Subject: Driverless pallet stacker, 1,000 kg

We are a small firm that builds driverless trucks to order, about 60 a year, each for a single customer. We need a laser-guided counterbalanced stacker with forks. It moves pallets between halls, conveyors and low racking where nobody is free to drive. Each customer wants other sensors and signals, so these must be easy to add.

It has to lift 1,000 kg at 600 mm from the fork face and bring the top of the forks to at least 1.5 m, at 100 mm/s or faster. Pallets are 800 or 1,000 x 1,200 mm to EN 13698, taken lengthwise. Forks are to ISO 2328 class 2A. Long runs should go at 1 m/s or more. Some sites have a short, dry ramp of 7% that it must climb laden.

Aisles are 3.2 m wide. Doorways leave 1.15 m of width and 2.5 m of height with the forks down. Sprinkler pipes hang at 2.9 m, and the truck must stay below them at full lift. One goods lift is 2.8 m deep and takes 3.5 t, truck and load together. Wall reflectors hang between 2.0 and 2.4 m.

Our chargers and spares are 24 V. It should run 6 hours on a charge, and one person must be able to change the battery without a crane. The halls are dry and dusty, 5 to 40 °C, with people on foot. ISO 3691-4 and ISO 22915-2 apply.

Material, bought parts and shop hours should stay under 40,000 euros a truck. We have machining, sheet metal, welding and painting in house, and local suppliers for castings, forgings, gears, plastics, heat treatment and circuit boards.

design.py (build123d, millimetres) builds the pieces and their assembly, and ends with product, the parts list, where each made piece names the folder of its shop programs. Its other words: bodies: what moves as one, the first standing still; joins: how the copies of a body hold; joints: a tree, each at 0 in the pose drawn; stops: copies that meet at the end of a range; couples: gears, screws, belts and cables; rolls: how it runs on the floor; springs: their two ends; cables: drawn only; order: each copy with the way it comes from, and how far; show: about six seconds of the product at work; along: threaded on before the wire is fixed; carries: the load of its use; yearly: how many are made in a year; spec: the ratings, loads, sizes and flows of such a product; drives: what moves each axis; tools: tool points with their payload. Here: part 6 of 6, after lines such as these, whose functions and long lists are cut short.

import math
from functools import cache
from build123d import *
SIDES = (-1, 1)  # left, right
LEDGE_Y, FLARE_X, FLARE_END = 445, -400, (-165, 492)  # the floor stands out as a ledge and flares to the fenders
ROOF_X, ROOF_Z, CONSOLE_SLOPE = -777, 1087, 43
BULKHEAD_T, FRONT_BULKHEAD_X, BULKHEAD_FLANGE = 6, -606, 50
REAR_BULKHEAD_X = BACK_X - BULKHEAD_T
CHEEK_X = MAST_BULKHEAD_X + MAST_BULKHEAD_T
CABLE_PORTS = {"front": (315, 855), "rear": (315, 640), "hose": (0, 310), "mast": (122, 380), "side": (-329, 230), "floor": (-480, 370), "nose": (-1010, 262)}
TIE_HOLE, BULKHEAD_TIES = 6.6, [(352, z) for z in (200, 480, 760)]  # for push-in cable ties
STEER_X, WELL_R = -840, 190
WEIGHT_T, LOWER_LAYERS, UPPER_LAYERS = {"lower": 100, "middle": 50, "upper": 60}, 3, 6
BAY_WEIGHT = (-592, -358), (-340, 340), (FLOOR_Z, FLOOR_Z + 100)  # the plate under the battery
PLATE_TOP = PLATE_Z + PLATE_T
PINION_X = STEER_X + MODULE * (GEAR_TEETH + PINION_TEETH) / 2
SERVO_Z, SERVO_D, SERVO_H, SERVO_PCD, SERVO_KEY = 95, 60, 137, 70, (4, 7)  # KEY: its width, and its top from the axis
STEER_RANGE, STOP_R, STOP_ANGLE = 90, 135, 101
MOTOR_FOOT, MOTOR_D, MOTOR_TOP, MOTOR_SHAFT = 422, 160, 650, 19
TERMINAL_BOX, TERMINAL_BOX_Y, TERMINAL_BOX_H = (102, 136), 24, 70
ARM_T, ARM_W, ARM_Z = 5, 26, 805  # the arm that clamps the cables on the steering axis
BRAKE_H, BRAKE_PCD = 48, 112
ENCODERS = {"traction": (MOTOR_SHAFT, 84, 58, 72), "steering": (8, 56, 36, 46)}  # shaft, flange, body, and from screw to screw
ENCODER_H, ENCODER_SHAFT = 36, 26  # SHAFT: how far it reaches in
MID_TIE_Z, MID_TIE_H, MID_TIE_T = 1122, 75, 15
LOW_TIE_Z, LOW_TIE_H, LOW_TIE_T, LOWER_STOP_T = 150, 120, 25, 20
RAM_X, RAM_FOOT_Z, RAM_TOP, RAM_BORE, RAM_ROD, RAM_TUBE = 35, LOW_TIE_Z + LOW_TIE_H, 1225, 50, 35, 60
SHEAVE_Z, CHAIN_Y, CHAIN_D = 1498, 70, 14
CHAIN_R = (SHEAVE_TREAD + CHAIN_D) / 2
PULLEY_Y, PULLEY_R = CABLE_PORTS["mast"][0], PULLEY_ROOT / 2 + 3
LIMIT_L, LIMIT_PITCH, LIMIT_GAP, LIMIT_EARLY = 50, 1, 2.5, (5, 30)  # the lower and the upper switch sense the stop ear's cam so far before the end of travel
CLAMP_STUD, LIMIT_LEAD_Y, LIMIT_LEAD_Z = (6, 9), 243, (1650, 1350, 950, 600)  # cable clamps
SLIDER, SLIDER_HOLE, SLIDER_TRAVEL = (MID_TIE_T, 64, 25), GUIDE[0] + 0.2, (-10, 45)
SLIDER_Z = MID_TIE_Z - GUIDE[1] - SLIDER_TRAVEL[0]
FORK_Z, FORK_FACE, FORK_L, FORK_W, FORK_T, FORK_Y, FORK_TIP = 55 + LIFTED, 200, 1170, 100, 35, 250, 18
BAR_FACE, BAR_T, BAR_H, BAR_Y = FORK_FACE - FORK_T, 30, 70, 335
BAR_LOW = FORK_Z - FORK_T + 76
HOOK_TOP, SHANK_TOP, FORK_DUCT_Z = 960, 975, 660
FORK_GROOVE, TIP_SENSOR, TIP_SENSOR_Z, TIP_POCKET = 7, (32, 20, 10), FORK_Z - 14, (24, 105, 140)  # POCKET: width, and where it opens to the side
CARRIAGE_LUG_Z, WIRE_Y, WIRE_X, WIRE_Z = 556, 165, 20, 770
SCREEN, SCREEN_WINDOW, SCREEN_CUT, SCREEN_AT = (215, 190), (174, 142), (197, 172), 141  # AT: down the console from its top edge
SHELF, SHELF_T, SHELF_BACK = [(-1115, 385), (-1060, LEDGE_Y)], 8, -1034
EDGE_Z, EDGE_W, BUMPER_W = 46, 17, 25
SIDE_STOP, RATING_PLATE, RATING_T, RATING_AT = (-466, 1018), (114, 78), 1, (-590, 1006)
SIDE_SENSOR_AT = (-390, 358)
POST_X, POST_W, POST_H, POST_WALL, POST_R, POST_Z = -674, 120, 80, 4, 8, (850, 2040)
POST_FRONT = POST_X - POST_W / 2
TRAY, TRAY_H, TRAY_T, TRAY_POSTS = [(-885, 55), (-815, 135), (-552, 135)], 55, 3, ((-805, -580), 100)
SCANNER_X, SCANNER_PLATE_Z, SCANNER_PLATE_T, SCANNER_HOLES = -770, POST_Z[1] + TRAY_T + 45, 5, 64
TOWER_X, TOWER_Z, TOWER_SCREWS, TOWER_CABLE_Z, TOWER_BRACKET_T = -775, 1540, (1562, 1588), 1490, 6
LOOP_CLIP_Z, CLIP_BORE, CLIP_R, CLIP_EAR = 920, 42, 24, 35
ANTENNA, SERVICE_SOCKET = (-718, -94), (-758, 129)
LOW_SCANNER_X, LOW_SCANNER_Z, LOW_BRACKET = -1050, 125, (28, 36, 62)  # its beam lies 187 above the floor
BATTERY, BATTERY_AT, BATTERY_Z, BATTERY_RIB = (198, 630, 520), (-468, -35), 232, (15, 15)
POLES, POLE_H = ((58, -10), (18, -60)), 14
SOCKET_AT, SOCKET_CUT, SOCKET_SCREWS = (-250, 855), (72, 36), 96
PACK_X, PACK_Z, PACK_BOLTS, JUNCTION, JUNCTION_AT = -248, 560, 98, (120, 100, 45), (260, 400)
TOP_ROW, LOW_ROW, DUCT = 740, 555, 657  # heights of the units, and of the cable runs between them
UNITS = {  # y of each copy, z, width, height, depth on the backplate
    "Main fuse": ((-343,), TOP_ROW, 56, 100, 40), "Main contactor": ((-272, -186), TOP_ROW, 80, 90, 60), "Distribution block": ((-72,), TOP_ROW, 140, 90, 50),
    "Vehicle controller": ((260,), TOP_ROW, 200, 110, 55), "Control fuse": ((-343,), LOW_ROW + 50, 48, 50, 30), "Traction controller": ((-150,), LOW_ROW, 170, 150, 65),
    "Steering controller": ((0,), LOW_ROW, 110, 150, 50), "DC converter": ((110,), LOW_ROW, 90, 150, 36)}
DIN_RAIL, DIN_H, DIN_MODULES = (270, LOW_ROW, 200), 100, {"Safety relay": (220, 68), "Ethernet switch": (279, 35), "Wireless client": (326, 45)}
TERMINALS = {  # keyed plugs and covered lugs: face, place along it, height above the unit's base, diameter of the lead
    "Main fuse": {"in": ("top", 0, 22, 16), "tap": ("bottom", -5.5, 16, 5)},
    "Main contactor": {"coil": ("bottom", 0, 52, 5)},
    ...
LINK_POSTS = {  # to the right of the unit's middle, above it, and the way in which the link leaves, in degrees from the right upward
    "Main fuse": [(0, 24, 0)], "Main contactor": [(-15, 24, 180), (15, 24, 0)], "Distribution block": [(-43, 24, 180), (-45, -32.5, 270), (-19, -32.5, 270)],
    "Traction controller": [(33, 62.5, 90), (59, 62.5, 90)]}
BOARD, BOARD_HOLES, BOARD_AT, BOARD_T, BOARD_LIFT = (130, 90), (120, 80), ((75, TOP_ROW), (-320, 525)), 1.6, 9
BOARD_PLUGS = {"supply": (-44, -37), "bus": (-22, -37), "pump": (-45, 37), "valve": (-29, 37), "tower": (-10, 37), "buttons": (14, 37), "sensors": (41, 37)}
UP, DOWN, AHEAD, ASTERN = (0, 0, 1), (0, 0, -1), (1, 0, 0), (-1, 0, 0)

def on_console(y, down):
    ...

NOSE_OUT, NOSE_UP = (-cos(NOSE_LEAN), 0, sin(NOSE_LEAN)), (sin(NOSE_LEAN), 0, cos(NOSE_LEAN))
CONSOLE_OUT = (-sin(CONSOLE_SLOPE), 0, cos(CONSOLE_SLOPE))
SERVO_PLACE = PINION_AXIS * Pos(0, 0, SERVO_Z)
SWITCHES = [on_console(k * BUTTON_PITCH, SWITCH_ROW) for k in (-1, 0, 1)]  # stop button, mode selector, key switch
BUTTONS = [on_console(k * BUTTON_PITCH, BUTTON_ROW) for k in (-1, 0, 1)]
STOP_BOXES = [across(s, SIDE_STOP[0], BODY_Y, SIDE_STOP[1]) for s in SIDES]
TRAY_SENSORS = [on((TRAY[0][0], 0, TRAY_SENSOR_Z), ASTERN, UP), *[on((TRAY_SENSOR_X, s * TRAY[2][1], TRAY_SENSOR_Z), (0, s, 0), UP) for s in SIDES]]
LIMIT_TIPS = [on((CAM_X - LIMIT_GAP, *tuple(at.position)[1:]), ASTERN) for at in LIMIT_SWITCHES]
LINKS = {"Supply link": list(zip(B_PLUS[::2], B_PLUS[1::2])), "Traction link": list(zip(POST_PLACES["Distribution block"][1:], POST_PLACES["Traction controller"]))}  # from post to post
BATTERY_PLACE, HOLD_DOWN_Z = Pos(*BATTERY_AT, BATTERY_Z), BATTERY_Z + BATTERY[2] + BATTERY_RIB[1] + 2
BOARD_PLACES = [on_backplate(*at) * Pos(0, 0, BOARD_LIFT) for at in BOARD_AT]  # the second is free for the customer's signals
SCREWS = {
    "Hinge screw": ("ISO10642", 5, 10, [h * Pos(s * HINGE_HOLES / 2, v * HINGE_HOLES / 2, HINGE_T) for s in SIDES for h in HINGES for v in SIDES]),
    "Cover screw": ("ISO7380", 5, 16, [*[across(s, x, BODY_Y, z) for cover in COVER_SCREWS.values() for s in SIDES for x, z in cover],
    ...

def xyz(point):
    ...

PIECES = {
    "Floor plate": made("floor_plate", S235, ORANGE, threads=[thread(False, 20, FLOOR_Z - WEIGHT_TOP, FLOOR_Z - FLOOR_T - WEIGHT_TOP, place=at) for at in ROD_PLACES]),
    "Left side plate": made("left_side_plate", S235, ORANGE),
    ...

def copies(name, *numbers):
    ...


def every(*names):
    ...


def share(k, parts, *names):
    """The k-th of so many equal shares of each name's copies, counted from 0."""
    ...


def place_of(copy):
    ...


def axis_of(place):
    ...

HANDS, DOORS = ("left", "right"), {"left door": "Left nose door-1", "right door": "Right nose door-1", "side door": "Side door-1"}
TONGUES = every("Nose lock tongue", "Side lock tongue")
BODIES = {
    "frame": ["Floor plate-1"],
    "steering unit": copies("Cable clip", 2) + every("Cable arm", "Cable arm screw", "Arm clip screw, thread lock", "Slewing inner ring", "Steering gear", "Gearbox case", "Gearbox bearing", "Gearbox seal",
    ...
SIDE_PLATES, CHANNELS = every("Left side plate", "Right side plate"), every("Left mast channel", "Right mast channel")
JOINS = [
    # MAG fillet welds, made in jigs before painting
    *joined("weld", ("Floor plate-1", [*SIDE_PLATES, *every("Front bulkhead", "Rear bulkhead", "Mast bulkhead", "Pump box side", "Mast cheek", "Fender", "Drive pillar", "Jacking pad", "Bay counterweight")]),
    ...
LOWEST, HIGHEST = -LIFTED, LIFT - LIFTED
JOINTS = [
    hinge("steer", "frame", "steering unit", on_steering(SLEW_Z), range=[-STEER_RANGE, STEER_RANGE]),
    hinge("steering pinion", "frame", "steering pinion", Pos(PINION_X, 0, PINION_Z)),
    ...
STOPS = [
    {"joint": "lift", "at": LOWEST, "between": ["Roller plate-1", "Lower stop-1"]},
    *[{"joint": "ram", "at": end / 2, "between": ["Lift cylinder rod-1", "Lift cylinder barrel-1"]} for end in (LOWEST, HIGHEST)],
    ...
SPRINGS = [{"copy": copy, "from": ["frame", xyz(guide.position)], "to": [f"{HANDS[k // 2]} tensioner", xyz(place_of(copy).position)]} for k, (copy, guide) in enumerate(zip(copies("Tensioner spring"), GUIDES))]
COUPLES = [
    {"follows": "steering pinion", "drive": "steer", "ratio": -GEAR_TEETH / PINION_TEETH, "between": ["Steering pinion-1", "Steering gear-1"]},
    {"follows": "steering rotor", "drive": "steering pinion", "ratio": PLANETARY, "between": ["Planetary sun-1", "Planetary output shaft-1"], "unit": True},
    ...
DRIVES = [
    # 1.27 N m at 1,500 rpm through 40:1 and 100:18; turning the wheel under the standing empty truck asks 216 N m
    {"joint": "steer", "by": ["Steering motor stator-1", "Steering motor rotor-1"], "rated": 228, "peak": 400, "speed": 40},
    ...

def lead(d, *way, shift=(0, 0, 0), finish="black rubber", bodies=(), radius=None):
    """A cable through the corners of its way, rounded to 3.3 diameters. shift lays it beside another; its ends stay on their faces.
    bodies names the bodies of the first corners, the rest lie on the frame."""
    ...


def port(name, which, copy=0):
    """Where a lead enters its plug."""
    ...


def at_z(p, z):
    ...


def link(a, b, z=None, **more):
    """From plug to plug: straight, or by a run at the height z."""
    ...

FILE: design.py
def onto_board(name, z, out=32, board=0):
    """The last corners of a way that comes along z and ends in a plug of the board."""
    x, y, plug_z = (BOARD_PLACES[board] * Pos(*BOARD_PLUGS[name], BOARD_T)).position
    return [(x - out, y, z), (x - out, y, plug_z), (x, y, plug_z)]


def down_to(name, which, z):
    """The last corners of a way that comes along z and ends in that plug."""
    return [at_z(port(name, which), z), port(name, which)]


def round_the_edge(name, which, y, top, z):
    """The same, after coming over the backplate's top and down beside its units."""
    return [*[(port(name, which)[0], y, height) for height in (top, z)], *down_to(name, which, z)]


def behind(place, deep, clear=30):
    """The first corners of a way that leaves the back of a panel device."""
    return [tuple((place * Pos(0, 0, -z)).position) for z in (deep, deep + clear)]


def through_bush(name, y, z, xs):
    """Corners at both sides of a bulkhead, off the bush's middle by y and z."""
    return [(x, CABLE_PORTS[name][0] + y, CABLE_PORTS[name][1] + z) for x in xs]


def from_pump_box(y, z, start, end):
    """Through both bulkheads, past the battery's far end."""
    return [*through_bush("rear", y, z, (start, REAR_BULKHEAD_X - 45)), *through_bush("front", y, z, (FRONT_BULKHEAD_X + 60, end))]


def over_sheave(d, y, radius, carriage, end, finish, end_body="frame"):
    """From the carriage up over the crosshead and down behind it."""
    over = [(RAM_X + radius, y, SHEAVE_Z + radius), (RAM_X - radius, y, SHEAVE_Z + radius)]
    cable = lead(d, *carriage, *over, end, finish=finish, bodies=["carriage"] * len(carriage) + ["ram", "ram", end_body], radius=radius)
    cable["through"] = [p for p, q in zip(cable["through"], [None, *cable["through"]]) if p != q]
    return cable


def carriage_cable(side, hand):
    """Over its pulley to the tensioner's clamp, and on in a loose loop, which feeds the slider's travel, to the junction box."""
    y, x, z, plug = side * PULLEY_Y, RAM_X - PULLEY_R, CABLE_PORTS["mast"][1] + 10, port(BOX, f"{hand} carriage")
    start, clamp = [*[(BAR_X, y, DISTRIBUTOR_Z + rise) for rise in (15, 70)], (RAM_X + PULLEY_R, y, WIRE_Z - 30)], (x, y, SLIDER_Z + SLIDER[2] / 2)
    cable = over_sheave(6, y, PULLEY_R, start, clamp, "black rubber", f"{hand} tensioner")
    bush = (CHEEK_X + 20, y, z)
    cable["through"] += lead(6, clamp, (x, y, SPARE_Z), (SPARE_X, y, SPARE_Z), (SPARE_X, y, z), bush, radius=25)["through"][1:]
    cable["through"] += lead(6, bush, (plug[0], y, z), plug, radius=PULLEY_R)["through"][1:]
    return cable


def to_steering_unit(d, start, end, shift, finish):
    """Under the backplate, up to the clip on the post, and in a free loop of 540 mm to the clip on the steering axis."""
    rise, clip, (_, y, low) = STEER_X - 78, POST_FRONT - CLIP_R, start[-1]
    loop = [(x, v, LOOP_CLIP_Z) for x, v in ((clip, y), (clip, LOOP_Y), (STEER_X, LOOP_Y), (STEER_X, 0))]
    way = [*start, (rise, y, low), (rise, y, 880), *loop, (STEER_X, 0, ARM_Z + 15), *end]
    return lead(d, *way[::-1], shift=shift, finish=finish, bodies=["steering unit"] * (len(end) + 1), radius=35)


def to_servo(y, z, rise, high, radius):
    """The last corners of a way that comes along the drive plate under the upper counterweight, rises at y = rise and ends so high on the steering motor."""
    top = SERVO_PLACE.position.Z + high
    return [(PINION_X + rise - y, y, z), (PINION_X, rise, z), (PINION_X, rise, top), (PINION_X, radius, top)]


UNDER, BELOW, LOOP_Y, BRANCH_Z = 426, 452, 200, 756  # runs under and below the backplate's units; the steered loop's far end, and where it branches
SPARE_X, SPARE_Z = -72, 300  # the loose loop of each carriage cable
PLUS, MINUS, SIGNAL, DATA = "#b5261e rubber", "black rubber", "#6d7175 rubber", "#2e8b57 rubber"
BATTERY_TOP, PLUG_X, SOCKET_X, (SOCKET_Y, SOCKET_Z) = BATTERY_Z + BATTERY[2] + POLE_H, FRONT_BULKHEAD_X + 85, FRONT_BULKHEAD_X - 30, SOCKET_AT
BLOCK, RELAY, BRAIN, BOX = "Distribution block", "Safety relay", "Vehicle controller", "Mast junction box"
TRACTION, STEERING, CONVERTER, CONTACTOR, NETWORK = "Traction controller", "Steering controller", "DC converter", "Main contactor", "Ethernet switch"
PORT_Z, TRAY_TOP, TIP_X = CABLE_PORTS["front"][1], POST_Z[1] + TRAY_T, FORK_FACE + FORK_L
BAR_X, DISTRIBUTOR_Z, GROOVE_Y = BAR_FACE - BAR_T / 2, BAR_LOW + BAR_H + 15, (FORK_GROOVE - FORK_W) / 2
ENCODER_PLUG, BRAKE_PLUG = Vector(port(TRACTION, "encoder")) + Vector(9, 0), Vector(port(RELAY, "brake")) - Vector(9, 0)
SPEED_PLUG, ENCODER_TOP, ON_PLATE = Vector(port(RELAY, "speed")) + Vector(3, -12), MOTOR_TOP + BRAKE_H + ENCODER_H, PLATE_TOP + 4

# Supply rails
#   B+ 24 V, 220 A at rated powers and 411 A at most: battery, 350 A plug, 300 A main fuse, two 400 A contactors in series, 400 A block;
#   it runs on 70 mm2 to the fuse, and from there through the three supply links, copper bars of 20 x 5. B- returns on 70 mm2 from the block through the same plug.
#       Traction controller (250 A peak, 250 A tap, the two traction links): three cores of 25 mm2 to the traction motor; it reads the traction encoder's HTL output.
#       Pump motor (125 A, 160 A tap, 25 mm2): a pair from the block to the contactor on the pack.
#       Steering controller (30 A, 40 A tap): power and encoder cables to the steering motor.
#   Key 24 V, 10 A: taken behind the main fuse, through the control fuse and the key switch to the DC converter and the key inputs of both controllers.
#       These keep their logic alive through a stop, and precharge their capacitors before the contactors close.
#   L+ 24 V, 6 A, from the DC converter:
#       Vehicle controller: CAN to both IO boards, both drives and, by the plug's pilot contacts, the battery; it feeds and reads the navigation scanner,
#       touchscreen, service socket and mast junction box.
#       Mast junction box: height encoder, both limit switches, pressure sensor, side sensor, and by two cables the fork tip sensors and pallet switch.
#       IO board: outputs for pump contactor, lowering valve, tower lamps and sounder; inputs for push buttons, mode selector and tray sensors.
#       Second IO board: supply and CAN only; its other plugs are free for the customer's signals.
#       Ethernet switch: vehicle controller, the wireless client with its antenna, and the obstacle scanner, whose warning field slows the truck.
#       Safety relay, inputs: three stop buttons, bumper, both edges, fork tip sensors, the scanner's protective field, both mirror contacts, and by leads of their own,
#       which also feed them, the two safety encoders: speed and direction from the traction encoder's sin/cos output, the angle from the steering encoder.
#       Nothing that it supervises comes through the drives. By speed and angle it switches the scanner's fields, mutes them only while backing away, and limits the speed forks first.
#       Safety relay, outputs: each contactor's coil, torque off of both controllers, and contacts in the leads of the brake and the lowering valve.
#       A field stops the truck by torque off and the brake; buttons, bumper and edges also open both contactors. It won't reset on a welded contact.
#   Charging: an outside charger is plugged into the battery's own socket behind the side door, while the truck stays switched on.
CABLES = [
    # leaf chains LH1034, drawn as round strands
    *[over_sheave(CHAIN_D, s * CHAIN_Y, CHAIN_R, [(RAM_X + CHAIN_R, s * CHAIN_Y, CARRIAGE_LUG_Z + 80)], (RAM_X - CHAIN_R, s * CHAIN_Y, MID_TIE_Z + 80), "blackened steel") for s in SIDES],
    # pressure hose DN8 with G3/8 ends, at its least bend radius
    lead(16, (PACK_X, 0, PACK_Z - 85), (PACK_X, *CABLE_PORTS["hose"]), (RAM_X - 58, *CABLE_PORTS["hose"]), radius=115),
    # B+, B- and the battery's CAN
    *[lead(d, (x, y, BATTERY_TOP), (x, y, SOCKET_Z), (x, SOCKET_Y + side, SOCKET_Z), (PLUG_X, SOCKET_Y + side, SOCKET_Z), finish=colour) for d, (x, y, _), side, colour in (
        (16, BATTERY_PLACE.position + Vector(POLES[0]), -20, PLUS), (16, BATTERY_PLACE.position + Vector(POLES[1]), 20, MINUS), (5, BATTERY_PLACE.position + Vector(38, 90), 0, DATA))],
    lead(16, (SOCKET_X, SOCKET_Y - 20, SOCKET_Z), (-780, SOCKET_Y - 20, SOCKET_Z), *down_to("Main fuse", "in", SOCKET_Z), finish=PLUS),
    lead(16, (SOCKET_X, SOCKET_Y + 20, SOCKET_Z), (port(BLOCK, "B-")[0], SOCKET_Y + 20, SOCKET_Z), *down_to(BLOCK, "B-", SOCKET_Z)),
    lead(5, (SOCKET_X, SOCKET_Y, SOCKET_Z), (-660, SOCKET_Y, SOCKET_Z), (-660, SOCKET_Y, 810), (-660, port(BRAIN, "battery")[1], 810), *down_to(BRAIN, "battery", 822), finish=DATA),
    *[lead(11, (PACK_X + k * 12, 205, PACK_Z + 68), *from_pump_box(k * 7, -12, PACK_X + k * 12, -884 - k * 6), (-884 - k * 6, port(BLOCK, pole)[1], PORT_Z - 12),
           *down_to(BLOCK, pole, PORT_Z - 12), finish=colour) for k, pole, colour in ((-1, "pump -", MINUS), (1, "pump +", PLUS))],
    # traction motor, its brake and encoder
    *[to_steering_unit(11, down_to(TRACTION, "motor", UNDER)[::-1], [(STEER_X, 0, BRANCH_Z), *[(STEER_X + sum(TERMINAL_BOX) / 2, 0, z) for z in (BRANCH_Z, MOTOR_TOP)]], (k * 9.5,) * 3, "#d96a1e rubber") for k in (-1, 0, 1)],
    to_steering_unit(5, [tuple(BRAKE_PLUG), (BRAKE_PLUG.X, BRAKE_PLUG.Y, UNDER), (BRAKE_PLUG.X, ENCODER_PLUG.Y, UNDER)],
                     [(STEER_X, 0, ARM_Z - 14), (STEER_X - 9, -53, BRANCH_Z), (STEER_X - 9, -53, MOTOR_TOP + BRAKE_H)], (9, 0, -9), MINUS),
    to_steering_unit(5, [tuple(ENCODER_PLUG), (ENCODER_PLUG.X, ENCODER_PLUG.Y, UNDER)], [(STEER_X, 0, ENCODER_TOP)], (-9, 0, 9), SIGNAL),
    to_steering_unit(5, [tuple(SPEED_PLUG), *[(SPEED_PLUG.X, y, UNDER + 18) for y in (SPEED_PLUG.Y, ENCODER_PLUG.Y)]], [(STEER_X, 0, ENCODER_TOP)], (-3, 12, -18), SIGNAL),
    # steering
    link((BLOCK, "steering"), (STEERING, "supply")),
    *[lead(d, *down_to(STEERING, which, ON_PLATE)[::-1], (-752 - y, y, ON_PLATE), *to_servo(y, ON_PLATE, rise, z, r), finish=colour)
      for d, which, y, rise, z, r, colour in ((7, "motor", 152, 100, 65, SERVO_D / 2, MINUS), (5, "encoder", 161, 112, 121, SERVO_D / 2 - 2, SIGNAL))],
    lead(5, *down_to(RELAY, "angle", ON_PLATE + 6)[::-1], (port(RELAY, "angle")[0], 161, ON_PLATE + 6), *to_servo(161, ON_PLATE + 6, 124, SERVO_H + 24, ENCODERS["steering"][2] / 2), finish=SIGNAL),
    # key rail
    link(("Main fuse", "tap"), ("Control fuse", "in"), finish=PLUS),
    lead(5, *behind(SWITCHES[2] * Pos(7, 0), 42, 20), (-930, 73, 812), (-1008, 73, 812), *[(-1008, -360, z) for z in (812, DUCT)], *down_to("Control fuse", "out", DUCT), finish=PLUS),
    lead(5, *behind(SWITCHES[2] * Pos(-7, 0), 42, 20), (-930, 87, 812), (-930, 150, 812), *[(port(CONVERTER, "key in")[0], 150, z) for z in (812, 690)], *down_to(CONVERTER, "key in", DUCT), finish=PLUS),
    link((CONVERTER, "key out"), (STEERING, "key in"), BELOW, finish=PLUS), link((STEERING, "key out"), (TRACTION, "key"), BELOW, finish=PLUS),
    link((BLOCK, "converter"), (CONVERTER, "B-"), DUCT),
    # L+
    link((CONVERTER, "controller"), (BRAIN, "supply"), DUCT), link((CONVERTER, "relay"), (RELAY, "supply in"), BELOW),
    lead(5, port(CONVERTER, "board"), *onto_board("supply", DUCT, TERMINALS[CONVERTER]["board"][2] - BOARD_LIFT - BOARD_T)[1:]),
    lead(5, *down_to(CONVERTER, "second board", BELOW - 12)[::-1], (-1014, 50, BELOW - 12), *onto_board("supply", BELOW - 12, 45, 1)),  # ahead of the traction motor's leads
    link((RELAY, "supply out"), (NETWORK, "supply in"), BELOW + 26), link((NETWORK, "supply out"), ("Wireless client", "supply"), BELOW + 26),
    # CAN and Ethernet
    lead(5, *down_to(BRAIN, "board", DUCT)[::-1], *onto_board("bus", DUCT), finish=DATA),
    link((BRAIN, "drives"), (STEERING, "CAN in"), DUCT, finish=DATA), link((STEERING, "CAN out"), (TRACTION, "CAN"), BELOW, finish=DATA),
    lead(5, *down_to(TRACTION, "CAN out", BELOW)[::-1], *onto_board("bus", BELOW, 25, 1), finish=DATA),
    link((RELAY, "status"), (BRAIN, "relay"), finish=DATA), link((NETWORK, "controller"), (BRAIN, "Ethernet"), finish=DATA), link((NETWORK, "wireless"), ("Wireless client", "Ethernet"), DUCT - 24, finish=DATA),
    # console and deck
    *[lead(4, *behind(at, deep, 16), *onto_board("buttons", 824, 18 + 4 * (k % 2)), shift=(0, 3 * k - 4.5, 0), finish=SIGNAL)
      for k, (at, deep) in enumerate([(BUTTONS[0], 30), (BUTTONS[1], 30), (SWITCHES[1], 42), (BUTTONS[2], 30)])],
    lead(6, *behind(on_console(70, SCREEN_AT + 60), 38, 20), (-900, 170, 885), *down_to(BRAIN, "screen", 870), finish=DATA),
    lead(5, *behind(Pos(*SERVICE_SOCKET, ROOF_Z), 12, 95), (-800, 250, 965), (-900, 230, 880), *down_to(BRAIN, "service", 870), finish=DATA),
    lead(4, *behind(Pos(*ANTENNA, ROOF_Z), 12, 45), (-775, -60, 1005), (-775, 285, 995), (-900, 331, 895), *down_to("Wireless client", "antenna", 850)),
    # down the post, and round the cable arm's sweep
    lead(6, (SCANNER_X + 20, 0, SCANNER_PLATE_Z + SCANNER_PLATE_T), (SCANNER_X + 20, 0, TRAY_TOP + 24), (POST_X - 12, 0, TRAY_TOP + 24), (POST_X - 12, 0, 824), (POST_X - 12, port(BRAIN, "navigation")[1], 824),
         *down_to(BRAIN, "navigation", 824), finish=DATA),
    *[lead(4, *behind(at, 12, 40), *via, (x, y, TRAY_TOP + 26), (x, y, 832), (x, 165 + 5 * k, 832), (-945 - 5 * k, 165 + 5 * k, 832), *onto_board("sensors", 832, 30), finish=SIGNAL)
      for k, (at, via, x, y) in enumerate(zip(TRAY_SENSORS, ([(SCANNER_X, -16, TRAY_TOP + 26)], [], []), (POST_X - 4, POST_X + 6, POST_X + 14), (-16, -10, 10)))],
    lead(5, (TOWER_X, 0, TOWER_Z - 14), (TOWER_X, 0, TOWER_CABLE_Z), (POST_FRONT + 24, 0, TOWER_CABLE_Z), (POST_FRONT + 24, 0, 824), (POST_FRONT + 24, 158, 824), (-940, 158, 824), *onto_board("tower", 822, 28)),
    # stop circuit: inputs
    lead(5, *behind(SWITCHES[0], 42, 20), (-905, -30, 860), (-905, port(RELAY, "console stop")[1], 860), *down_to(RELAY, "console stop", 845), finish=SIGNAL),
    lead(5, *behind(STOP_BOXES[0], -14, 60), (SIDE_STOP[0], CABLE_PORTS["front"][0] - 6, SIDE_STOP[1]), *through_bush("front", -6, 13, (SIDE_STOP[0], -900)), *round_the_edge(RELAY, "left stop", 362, PORT_Z + 6, DUCT - 4), finish=SIGNAL),

    lead(5, *behind(STOP_BOXES[1], -14, 60), (SIDE_STOP[0] - 30, CABLE_PORTS["front"][0] + 2, 950), *through_bush("front", 2, 13, (SIDE_STOP[0] - 30, -880)), *round_the_edge(RELAY, "right stop", 362, PORT_Z + 13, DUCT - 4), finish=SIGNAL),
    *[lead(4, (CABLE_PORTS["floor"][0], s * (LEDGE_Y - 22), EDGE_Z + 5), *[(CABLE_PORTS["floor"][0], s * CABLE_PORTS["floor"][1], z) for z in (EDGE_Z + 5, BAY_WEIGHT[2][1] + 7)],
           *[(FRONT_BULKHEAD_X + 12, BULKHEAD_TIES[0][0] + s * 3, z) for z in (BAY_WEIGHT[2][1] + 7, 790)], *through_bush("front", 13 + s * 3, 9 - s * 2, (FRONT_BULKHEAD_X + 40, -850)),
           *round_the_edge(RELAY, f"{hand} edge", 372, PORT_Z + 9 - s * 2, BELOW + 16), finish=SIGNAL) for s, hand in zip(SIDES, HANDS)],
    lead(4, (SHELF[0][0] + 22, CABLE_PORTS["nose"][1], EDGE_Z + 5), *[(*CABLE_PORTS["nose"], z) for z in (EDGE_Z + 5, BELOW + 26)], *down_to(RELAY, "bumper", BELOW + 26), finish=SIGNAL),
    # the scanner's leads run behind the skirt, under its beam, and rise beside the bumper's in the counterweight's chase
    *[lead(5, *[(LOW_SCANNER_X + 2, v, z) for v in (30, y)], *[(CABLE_PORTS["nose"][0], y, height) for height in (z, BELOW - 2)], *down_to(name, "scanner", top), finish=colour)
      for name, y, z, top, colour in ((RELAY, CABLE_PORTS["nose"][1] - 9, LOW_SCANNER_Z + 26, BELOW + 6, SIGNAL), (NETWORK, CABLE_PORTS["nose"][1] + 9, LOW_SCANNER_Z + 12, BELOW + 30, DATA))],
    lead(5, *down_to(BOX, "relay", 540)[::-1], *from_pump_box(16, 0, port(BOX, "relay")[0], -900), *round_the_edge(RELAY, "fork tips", 354, PORT_Z, DUCT + 6), finish=SIGNAL),
    # stop circuit: outputs
    *[link((RELAY, f"contactor {k + 1}"), (CONTACTOR, "coil", k), DUCT + 5 + 7 * k) for k in (0, 1)],
    link((RELAY, "steering"), (STEERING, "safety"), DUCT - 2, finish=SIGNAL), link((RELAY, "traction"), (TRACTION, "safety"), DUCT + 5, finish=SIGNAL),
    lead(5, *down_to(RELAY, "valve in", DUCT + 18)[::-1], *onto_board("valve", DUCT + 18, 50)),
    # pump box
    lead(5, (PACK_X, 205, PACK_Z + 94), *from_pump_box(-17, 2, PACK_X, -860), (-900, 230, 852), (-945, 140, 845), *onto_board("pump", 822, 28)),
    lead(5, (PACK_X - 20, 19, PACK_Z + 110), (PACK_X - 20, 60, PACK_Z + 110), (PACK_X - 45, 120, PACK_Z + 110), *from_pump_box(7, 1, PACK_X - 45, -900), *round_the_edge(RELAY, "valve out", 354, PORT_Z - 6, DUCT + 6)),
    lead(4, (PACK_X + 17, 0, PACK_Z + 105), (PACK_X + 17, 0, PACK_Z + 128), (port(BOX, "pressure")[0], 70, PACK_Z + 128), *down_to(BOX, "pressure", PACK_Z + 128), finish=SIGNAL),
    lead(8, *down_to(BOX, "controller", 520)[::-1], *from_pump_box(-6, 2, port(BOX, "controller")[0], -900), *down_to(BRAIN, "mast", PORT_Z - 8), finish=SIGNAL),
    # mast
    *[carriage_cable(s, hand) for s, hand in zip(SIDES, HANDS)],
    *[lead(d, *start, *[(u, PULLEY_Y + y, port(BOX, which)[2]) for u in (x, port(BOX, which)[0])], port(BOX, which), finish=colour) for d, which, start, x, y, colour in (
        (4, "height", [(5, WIRE_Y - 40, LOW_TIE_Z + 60), (5, PULLEY_Y - 14, LOW_TIE_Z + 60)], 5, -14, SIGNAL),
        (4, "lower limit", behind(LIMIT_TIPS[0] * Rot(X=180), LIMIT_L, 25) + [(-100, 210, CABLE_PORTS["mast"][1] - 14)], -100, 2, SIGNAL),
        (6, "upper limit", behind(LIMIT_TIPS[1] * Pos(0, 0, LIMIT_L - 6) * Rot(X=90), 6, 35) + [(x, LIMIT_LEAD_Y, z) for x, z in ((-40, 1720), (-40, 1270), (-48, 1215), (-48, 1105), (-40, 1050), (-40, 450))]
         + [(-85, 200, CABLE_PORTS["mast"][1] - 2)], -100, 12, MINUS))],
    lead(4, (-16, SIDE_SENSOR_AT[0], SIDE_SENSOR_AT[1] - 24), (-16, SIDE_SENSOR_AT[0], 310), (-70, CABLE_PORTS["side"][0], 310), *through_bush("side", 0, 0, (-70, port(BOX, "side")[0])),
         *down_to(BOX, "side", CABLE_PORTS["side"][1])),
    lead(1, (WIRE_X, WIRE_Y, WIRE_Z - 5), (WIRE_X, WIRE_Y, LOW_TIE_Z + 104), bodies=["carriage"], finish="stainless steel"),
    # carriage
    *[lead(4, *[(x, s * FORK_Y + y, TIP_SENSOR_Z) for x, y in ((TIP_X - 4 - TIP_SENSOR[0], 0), (TIP_X - 120, 0), (TIP_X - 120, GROOVE_Y), (FORK_FACE - FORK_T / 2, GROOVE_Y))],
           *[(x, s * FORK_Y + GROOVE_Y, FORK_DUCT_Z) for x in (FORK_FACE - FORK_T / 2, BAR_X)], (BAR_X, s * FORK_Y + GROOVE_Y, DISTRIBUTOR_Z), (BAR_X, s * 145, DISTRIBUTOR_Z),
           bodies=["carriage"] * 8, radius=16) for s in SIDES],
    lead(4, (BAR_FACE + 20, 0, CARRIAGE_LUG_Z + 18), (BAR_FACE + 20, 0, DISTRIBUTOR_Z), (BAR_FACE - 2, 0, DISTRIBUTOR_Z), bodies=["carriage"] * 3),
]


# ---------------------------------------------------------------- Order of assembly
def put(what, way=UP, travel=100):
    return {"put": [what] if isinstance(what, str) else what, "from": xyz(way), "travel": travel}


def fit(what, travel=None, way=1):
    """Each copy comes along its own z; a screw from a little more than its length."""
    steps = {}
    for copy in what:
        steps.setdefault(tuple(way * v + 0.0 for v in axis_of(place_of(copy))), []).append(copy)
    return [put(names, axis, travel or SCREWS[names[0].rsplit("-", 1)[0]][2] + 5) for axis, names in steps.items()]


def screws(*names):
    return [step for name in names for step in fit(copies(name))]


def by_path(what, *moves):
    return {"put": what, "path": [list(move) for move in moves]}


def from_the_sides(travel, *names):
    return [put(share(k, 2, *names), (0, s, 0), travel) for k, s in enumerate(SIDES)]


def group(name, steps, way=UP, travel=100, path=None):
    return [{"group": name, "steps": steps}, {"put": [f"@{name}"], "path": path} if path else put(f"@{name}", way, travel)]


def first(what):
    return {"put": [what] if isinstance(what, str) else what}


def load_wheel(k):
    out = (0, SIDES[k], 0)
    bearing = lambda n: put(share(2 * k + n, 4, "Wheel bearing inner ring", "Wheel bearing outer ring"), out, 110)
    return [*group(f"{HANDS[k]} wheel", [first(share(k, 2, "Wheel hub")), put(share(k, 2, "Load tyre band", "Load tyre"), out, 110), bearing(0),
                                         put(share(k, 2, "Inner wheel spacer", "Outer wheel spacer"), out, 90), bearing(1)], out, 120),
            put(share(k, 2, "Axle nut"), out, 40), put(share(k, 2, "Hub cap"), out, 40)]


def sheave(k):
    out = (0, SIDES[k], 0)
    return [*group(f"{HANDS[k]} sheave", [first(share(k, 2, "Chain sheave")), *[put(share(2 * k + n, 4, "Sheave bearing inner ring", "Sheave bearing outer ring"), out, 50) for n in (0, 1)],
                                          put(share(k, 2, "Sheave circlip"), out, 20)], out, 100),
            *[put(share(k, 2, name), out, 60) for name in ("Pulley sleeve", "Cable pulley", "Pulley washer")]]


def door(k, name, way):
    return [*group(name, [first(DOORS[name]), *fit(share(k, 4, "Clinch nut"), 10), *fit(share(k, 3, "Flush pull"), 30), *fit(share(k, 3, "Flush pull clamp"), 30, -1),
                          *fit(share(k, 3, "Lock barrel", "Lock plug"), 40), *fit(share(k, 3, "Lock nut"), 40, -1), *fit(TONGUES[k:k + 1] if k < 2 else [], 30, -1),
                          *fit(share(k, 3, "Hinge frame leaf", "Hinge door leaf"), 20), *fit(share(k + 3, 6, "Hinge screw"))], way, 60,
                   path=[xyz(Vector(way) * 20), [-200, 0, 0]] if k < 2 else None),
            *fit(share(k, 6, "Hinge screw"))]


LEFT, RIGHT = (0, -1, 0), (0, 1, 0)
# Each weldment is welded and painted whole before anything is screwed to it; its steps stand here in one list
CHASSIS = [
    first("Floor plate-1"), put(every("Front bulkhead", "Rear bulkhead", "Mast bulkhead")), put("Bay counterweight-1", LEFT, 900), *from_the_sides(400, "Post gusset"), *from_the_sides(200, "Pump box side"), put(every("Mast cheek"), AHEAD, 260), put(every("Mast seat"), AHEAD, 260), put(every("Drive pillar")),
    *from_the_sides(220, "Stub axle"), *from_the_sides(160, "Fender"), put(every("Front battery rail", "Rear battery rail"), LEFT, 900), put("Battery stop-1", RIGHT, 200), put("Battery hold-down-1", LEFT, 900),
    put("Door catch-1", LEFT, 40), *from_the_sides(120, "Sill"), put(SIDE_PLATES[0], LEFT, 120), put(SIDE_PLATES[1], RIGHT, 120), put("Mast guard-1", LEFT, 120), put("Guard cap-1"),
    *fit(every("Jacking boss"), 40), *fit(every("Jacking pad"), 30), put("Apron rail-1", ASTERN, 150), put(every("Console rest", "Backplate post"), ASTERN, 80), put(every("Deck rest")),
    *[by_path(share(k, 2, "Battery roller stud", "Battery roller"), (-end * 40, 0, 0), (0, 0, 60), (0, -750, 0)) for k, end in enumerate(SIDES)],
    *fit(every("Cable bush"), 25), *fit(copies("Small cable bush", 1, 2, 3, 5, 6, 7), 25), *fit(every("Anti-tip pad"), 30), put(every("Left safety edge", "Right safety edge"), DOWN, 45), *screws("Edge screw")]
DRIVE_UNIT = [
    first("Drive plate-1"), put(every("Slewing inner ring", "Slewing outer ring"), DOWN, 50), *screws("Slewing ring screw"), put("Steering gear-1", DOWN, 50),
    put(every("Gearbox case", "Gearbox output shaft", "Gearbox layshaft", "Gearbox input pinion", "Gearbox bearing", "Gearbox seal"), DOWN, 50),
    *group("pinion cartridge", [first("Pinion cartridge-1"), put(every("Needle bearing cup", "Needle bearing needles"), DOWN, 30)], UP, 100),
    put(every("Traction motor housing", "Traction motor stator", "Traction motor rotor", "Motor bearing"), UP, 120), *screws("Drive unit screw"),
    put(every("Brake body", "Brake disc")), *screws("Brake screw"), put(every("Traction encoder", "Traction encoder hub"), UP, 50), *screws("Encoder screw, thread lock"),
    *group("cable arm", [first("Cable arm-1"), put("Cable clip-2", LEFT, 60), *screws("Arm clip screw, thread lock")]), *screws("Cable arm screw"),
    put(every("Drive wheel", "Drive tyre"), LEFT, 200), *screws("Drive wheel screw"),
    put(every("Planetary gearbox", "Planetary output shaft", "Planetary sun"), UP, 350), *screws("Planetary gearbox screw"),
    put(every("Steering motor housing", "Steering motor stator", "Steering motor rotor"), UP, 250), *screws("Steering motor screw", "Hub clamp screw, thread lock"),
    put(every("Steering encoder", "Steering encoder hub"), UP, 50), *screws("Steering encoder screw, thread lock"),
    put("Steering pinion-1", DOWN, 420), put("Pinion washer-1", DOWN, 420), *screws("Pinion screw, thread lock"), *fit(every("Steering stop buffer"), 30)]
CARRIAGE = [
    first("Roller plate-1"), put(every("Upper fork bar", "Lower fork bar"), AHEAD), put("Roller plate-2", ASTERN, 200), put(every("Carriage anchor lug"), ASTERN, 200), *fit(every("Roller shim"), 60),
    *from_the_sides(60, "Mast roller inner ring", "Mast roller", "Mast side roller"), *[put(share(k, 2, "Roller key"), (0, -s, 0), 30) for k, s in enumerate(SIDES)], *fit(every("Roller washer"), 30),
    *screws("Roller screw, thread lock"), *fit(every("Wire pin", "Carriage cable clamp"), 30),
    put("Carriage distributor-1", AHEAD), *screws("Distributor screw"), put("Pallet switch-1", AHEAD), *screws("Pallet switch screw")]
MAST = [
    first(CHANNELS[0]), put(every("Middle tie", "Lower tie"), ASTERN), put(CHANNELS[1], AHEAD, 200), put("Top tie-1"), put(every("Mast lug"), ASTERN),
    put(every("Cylinder foot", "Mast anchor lug"), AHEAD, 200), put("Foot gusset-1", AHEAD, 200), put(every("Lower stop"), DOWN, 150), *screws("Lower stop screw"),
    *group("carriage", CARRIAGE, UP, 1550), put(every("Upper stop"), ASTERN), *screws("Upper stop screw"), put("Height encoder-1", AHEAD, 200), *screws("Height encoder screw"),
    put("Limit switch bracket-1", ASTERN), *screws("Limit bracket screw"), *fit(every("Lift limit switch"), 60),
    *fit(every("Limit switch nut"), 45), *[put(every(name), DOWN, 60) for name in ("Tensioner spring", "Tensioner slider")], *fit(every("Tensioner guide screw"), 140),
    by_path(every("Tensioner stop"), (0, 0, 15), (-60, 0, 0)), *fit(every("Mast cable clamp"), 30),
    put(every("Lift cylinder barrel", "Lift cylinder rod"), UP, 1750), *screws("Cylinder screw"),
    put(copies("Anchor nut", 1, 2, 3, 4), UP, 40), put(every("Chain anchor"), UP, 120), put(copies("Anchor nut", 5, 6, 7, 8), DOWN, 80),
    *group("crosshead", [first("Crosshead-1"), *sheave(0), *sheave(1), *screws("Pulley screw, thread lock")], UP, 520), *screws("Crosshead screw"),
    put(every("Keeper")), *screws("Keeper screw, thread lock")]
BACKREST = [first("Backrest hoop-1"), put("Backrest rail-1", DOWN), put(every("Backrest bar"), AHEAD), put(every("Backrest leg"), DOWN)]
BACKPLATE = [
    first("Backplate-1"), *fit(every("Board standoff"), 30, -1), *fit(every("Unit nut"), 10), *fit(every(*UNITS, *[f"{name} terminal" for name in LINK_POSTS]), 80), *screws("Unit screw"),
    *fit(every(*LINKS), 50), *fit(every("Link washer"), 50), *screws("Link screw"), *fit(every("DIN rail"), 80), *screws("Rail screw, thread lock"),
    *fit(every(*DIN_MODULES), 80), *fit(every("IO board"), 80), *screws("Board screw")]
POST = [
    first("Post-1"), put("Post foot-1", AHEAD), put("Scanner tray-1"), *[put(share(k, 3, "Tray sensor", "Tray sensor lens", "Tray sensor pivot"), axis_of(at), 30) for k, at in enumerate(TRAY_SENSORS)],
    *fit(copies("Stem nut", 1, 2, 3), 20, -1),
    put(every("Tray standoff")), *fit(share(0, 2, "Tray screw, thread lock")),
    *group("scanner", [first("Scanner plate-1"), put(every("Navigation scanner", "Navigation scanner window")), *screws("Scanner screw")]), *fit(share(1, 2, "Tray screw, thread lock")),
    *fit(copies("Small cable bush", 4), 25), put(["Tower bracket-1", "Cable clip-1"], ASTERN), *screws("Post fitting screw, thread lock"),
    put(every("Signal tower base", "Signal tower green lamp", "Signal tower red lamp", "Signal tower cap"), UP, 40), put("Tower nut-1", DOWN, 30)]
BUMPER = [
    first("Bumper shelf-1"), put("Skirt-1"), put("Bumper-1", ASTERN, 150), put("Bumper strip-1"), *screws("Bumper screw"),
    *group("obstacle scanner", [first("Low scanner bracket-1"), put("Obstacle scanner-1"), *screws("Low scanner screw")], UP, 120), *screws("Low bracket screw, thread lock")]
CONSOLE = [
    first("Console-1"), *fit(share(3, 4, "Clinch nut"), 10), *fit(every("Touchscreen", "Touchscreen glass"), 60), *fit(every("Touchscreen clamp"), 60, -1),
    *fit(every("Emergency stop button", "Emergency stop head"), 60), *fit(every("Mode selector", "Key switch", "Push button"), 60), *fit(every("Switch nut"), 45, -1),
    *fit(every("Service socket"), 30), *fit(copies("Stem nut", 5), 20, -1)]
ORDER = [
    *CHASSIS, put(every("Counterweight rod"), UP, 1050), *[put(share(k, LOWER_LAYERS, "Lower counterweight"), UP, 1050) for k in range(LOWER_LAYERS)],
    *group("drive unit", DRIVE_UNIT, UP, 1120), *fit(every("Pillar washer"), 60), *screws("Pillar screw"),
    put(every("Middle counterweight"), UP, 720), *[put(share(k, UPPER_LAYERS, "Upper counterweight"), UP, 720) for k in range(UPPER_LAYERS)], *[put(every(name), UP, 350) for name in ("Rod washer", "Rod nut")],
    put("Well guard-1", UP, 1050), *screws("Well guard screw, thread lock"), put("Mast junction box-1", UP, 750), *screws("Junction box screw"),
    *group("power pack", [first(every("Pump manifold", "Pump motor", "Oil tank")), *screws("Pack tie screw"), put(every("Lowering valve", "Pressure sensor"), UP, 40)], UP, 650), *screws("Pack screw"),
    put("Pump box lid-1", UP, 400), *screws("Lid screw, thread lock"),
    *group("mast", MAST, AHEAD, 250), *[by_path(share(k, 2, "Mast shim"), (0, 0, 550), (0, s * 300, 0)) for k, s in enumerate(SIDES)],
    *from_the_sides(220, "Mast clamp plate"), *screws("Mast bolt", "Clamp bolt"), put("Side sensor-1", LEFT, 150), *screws("Side sensor screw"),
    *load_wheel(0), *load_wheel(1), *screws("Hub cap screw"),
    *from_the_sides(350, "Fork"), *screws("Fork lock screw"), put(every("Fork tip sensor"), DOWN, 30), *screws("Tip sensor screw"), *group("backrest", BACKREST, AHEAD, 150), *screws("Backrest screw"),
    *group("backplate", BACKPLATE, ASTERN, 250), *fit(every("Backplate washer"), 20), *screws("Backplate screw, thread lock"), put("Battery socket-1", ASTERN, 60), *screws("Socket screw"),
    *group("post", POST, UP, 300), *screws("Post screw"), by_path(every("Post nut"), (100, 0, 0), (0, 0, 260)),
    put("Battery-1", LEFT, 800), *[by_path(every(name), (0, 0, 25), (45, 0, 0), (0, -150, 0)) for name in ("Battery retainer", "Battery screw")], *screws("Battery stop screw"),
    put("Battery plug-1", AHEAD, 60),
    *fit(every("Stop box base"), 40), *screws("Stop box screw"), *fit(every("Stop box lid", "Side emergency stop head"), 40), *fit(every("Rating plate"), 20), *screws("Rating plate screw"),
    *group("bumper", BUMPER, ASTERN, 200), by_path(every("Shelf screw"), (0, 0, 240), (-150, 0, 0)), put("Apron-1", ASTERN, 150), *screws("Apron screw, thread lock"),
    *door(0, "left door", LEFT), *door(1, "right door", RIGHT), *door(2, "side door", LEFT), *fit(TONGUES[2:], 20, -1),
    *group("console", CONSOLE, path=[xyz(Vector(NOSE_UP) * 40), xyz(Vector(CONSOLE_OUT) * 450)]), put(every("Console shim")), *fit(share(0, 2, "Cover screw")),
    *group("deck", [first("Deck-1"), *fit(every("Deck nut"), 10), *fit(every("Antenna"), 30), *fit(copies("Stem nut", 4), 20, -1)], path=[[0, 0, 60], [200, 0, 0], [0, -950, 0]]),
    put(every("Deck shim")), *fit(share(1, 2, "Cover screw"))]


def ram_at(height):
    return {"ram": height, **{f"{hand} {wheel}": round(-math.degrees(height / radius), 1) for wheel, radius in (("sheave", CHAIN_R), ("pulley", PULLEY_R)) for hand in HANDS}}


PAYLOAD, LOAD_CENTRE = 1000, 600  # the middle of a 1,200 pallet, taken lengthwise
product = {
    "name": "Autonomous forklift AGV",
    "yearly": 60,
    "pieces": PIECES,
    "bodies": BODIES,
    "joins": JOINS,
    "joints": JOINTS,
    "stops": STOPS,
    "springs": SPRINGS,
    "couples": COUPLES,
    "drives": DRIVES,
    "rolls": {"along": [1, 0, 0], "wheels": [["drive", "Drive tyre-1"], ["left wheel", "Load tyre-1"], ["right wheel", "Load tyre-2"]], "driven_by": "drive"},
    "tools": [{"on": "Fork-1", "at": [FORK_FACE + LOAD_CENTRE, 0, FORK_Z], "payload_kg": PAYLOAD}],
    "carries": [{"on": every("Fork"), "newtons": round(PAYLOAD * 9.81)}],
    "cables": CABLES,
    "order": ORDER,
    "show": [{"move": ram_at(LOWEST / 2), "seconds": 1}, {"move": {"drive": 360}, "seconds": 1.2}, {"move": ram_at(HIGHEST / 2), "seconds": 2},
             {"move": {"drive": 0, **ram_at(0)}, "seconds": 1.4}, {"move": {"steer": STEER_RANGE}, "seconds": 0.8}, {"move": {"steer": -STEER_RANGE}, "seconds": 1}],
    "spec": {"size": [2510, 1000, 2310], "grams": 2_025_000, "volts": 24, "watts": 3900, "run_hours": 6},
}
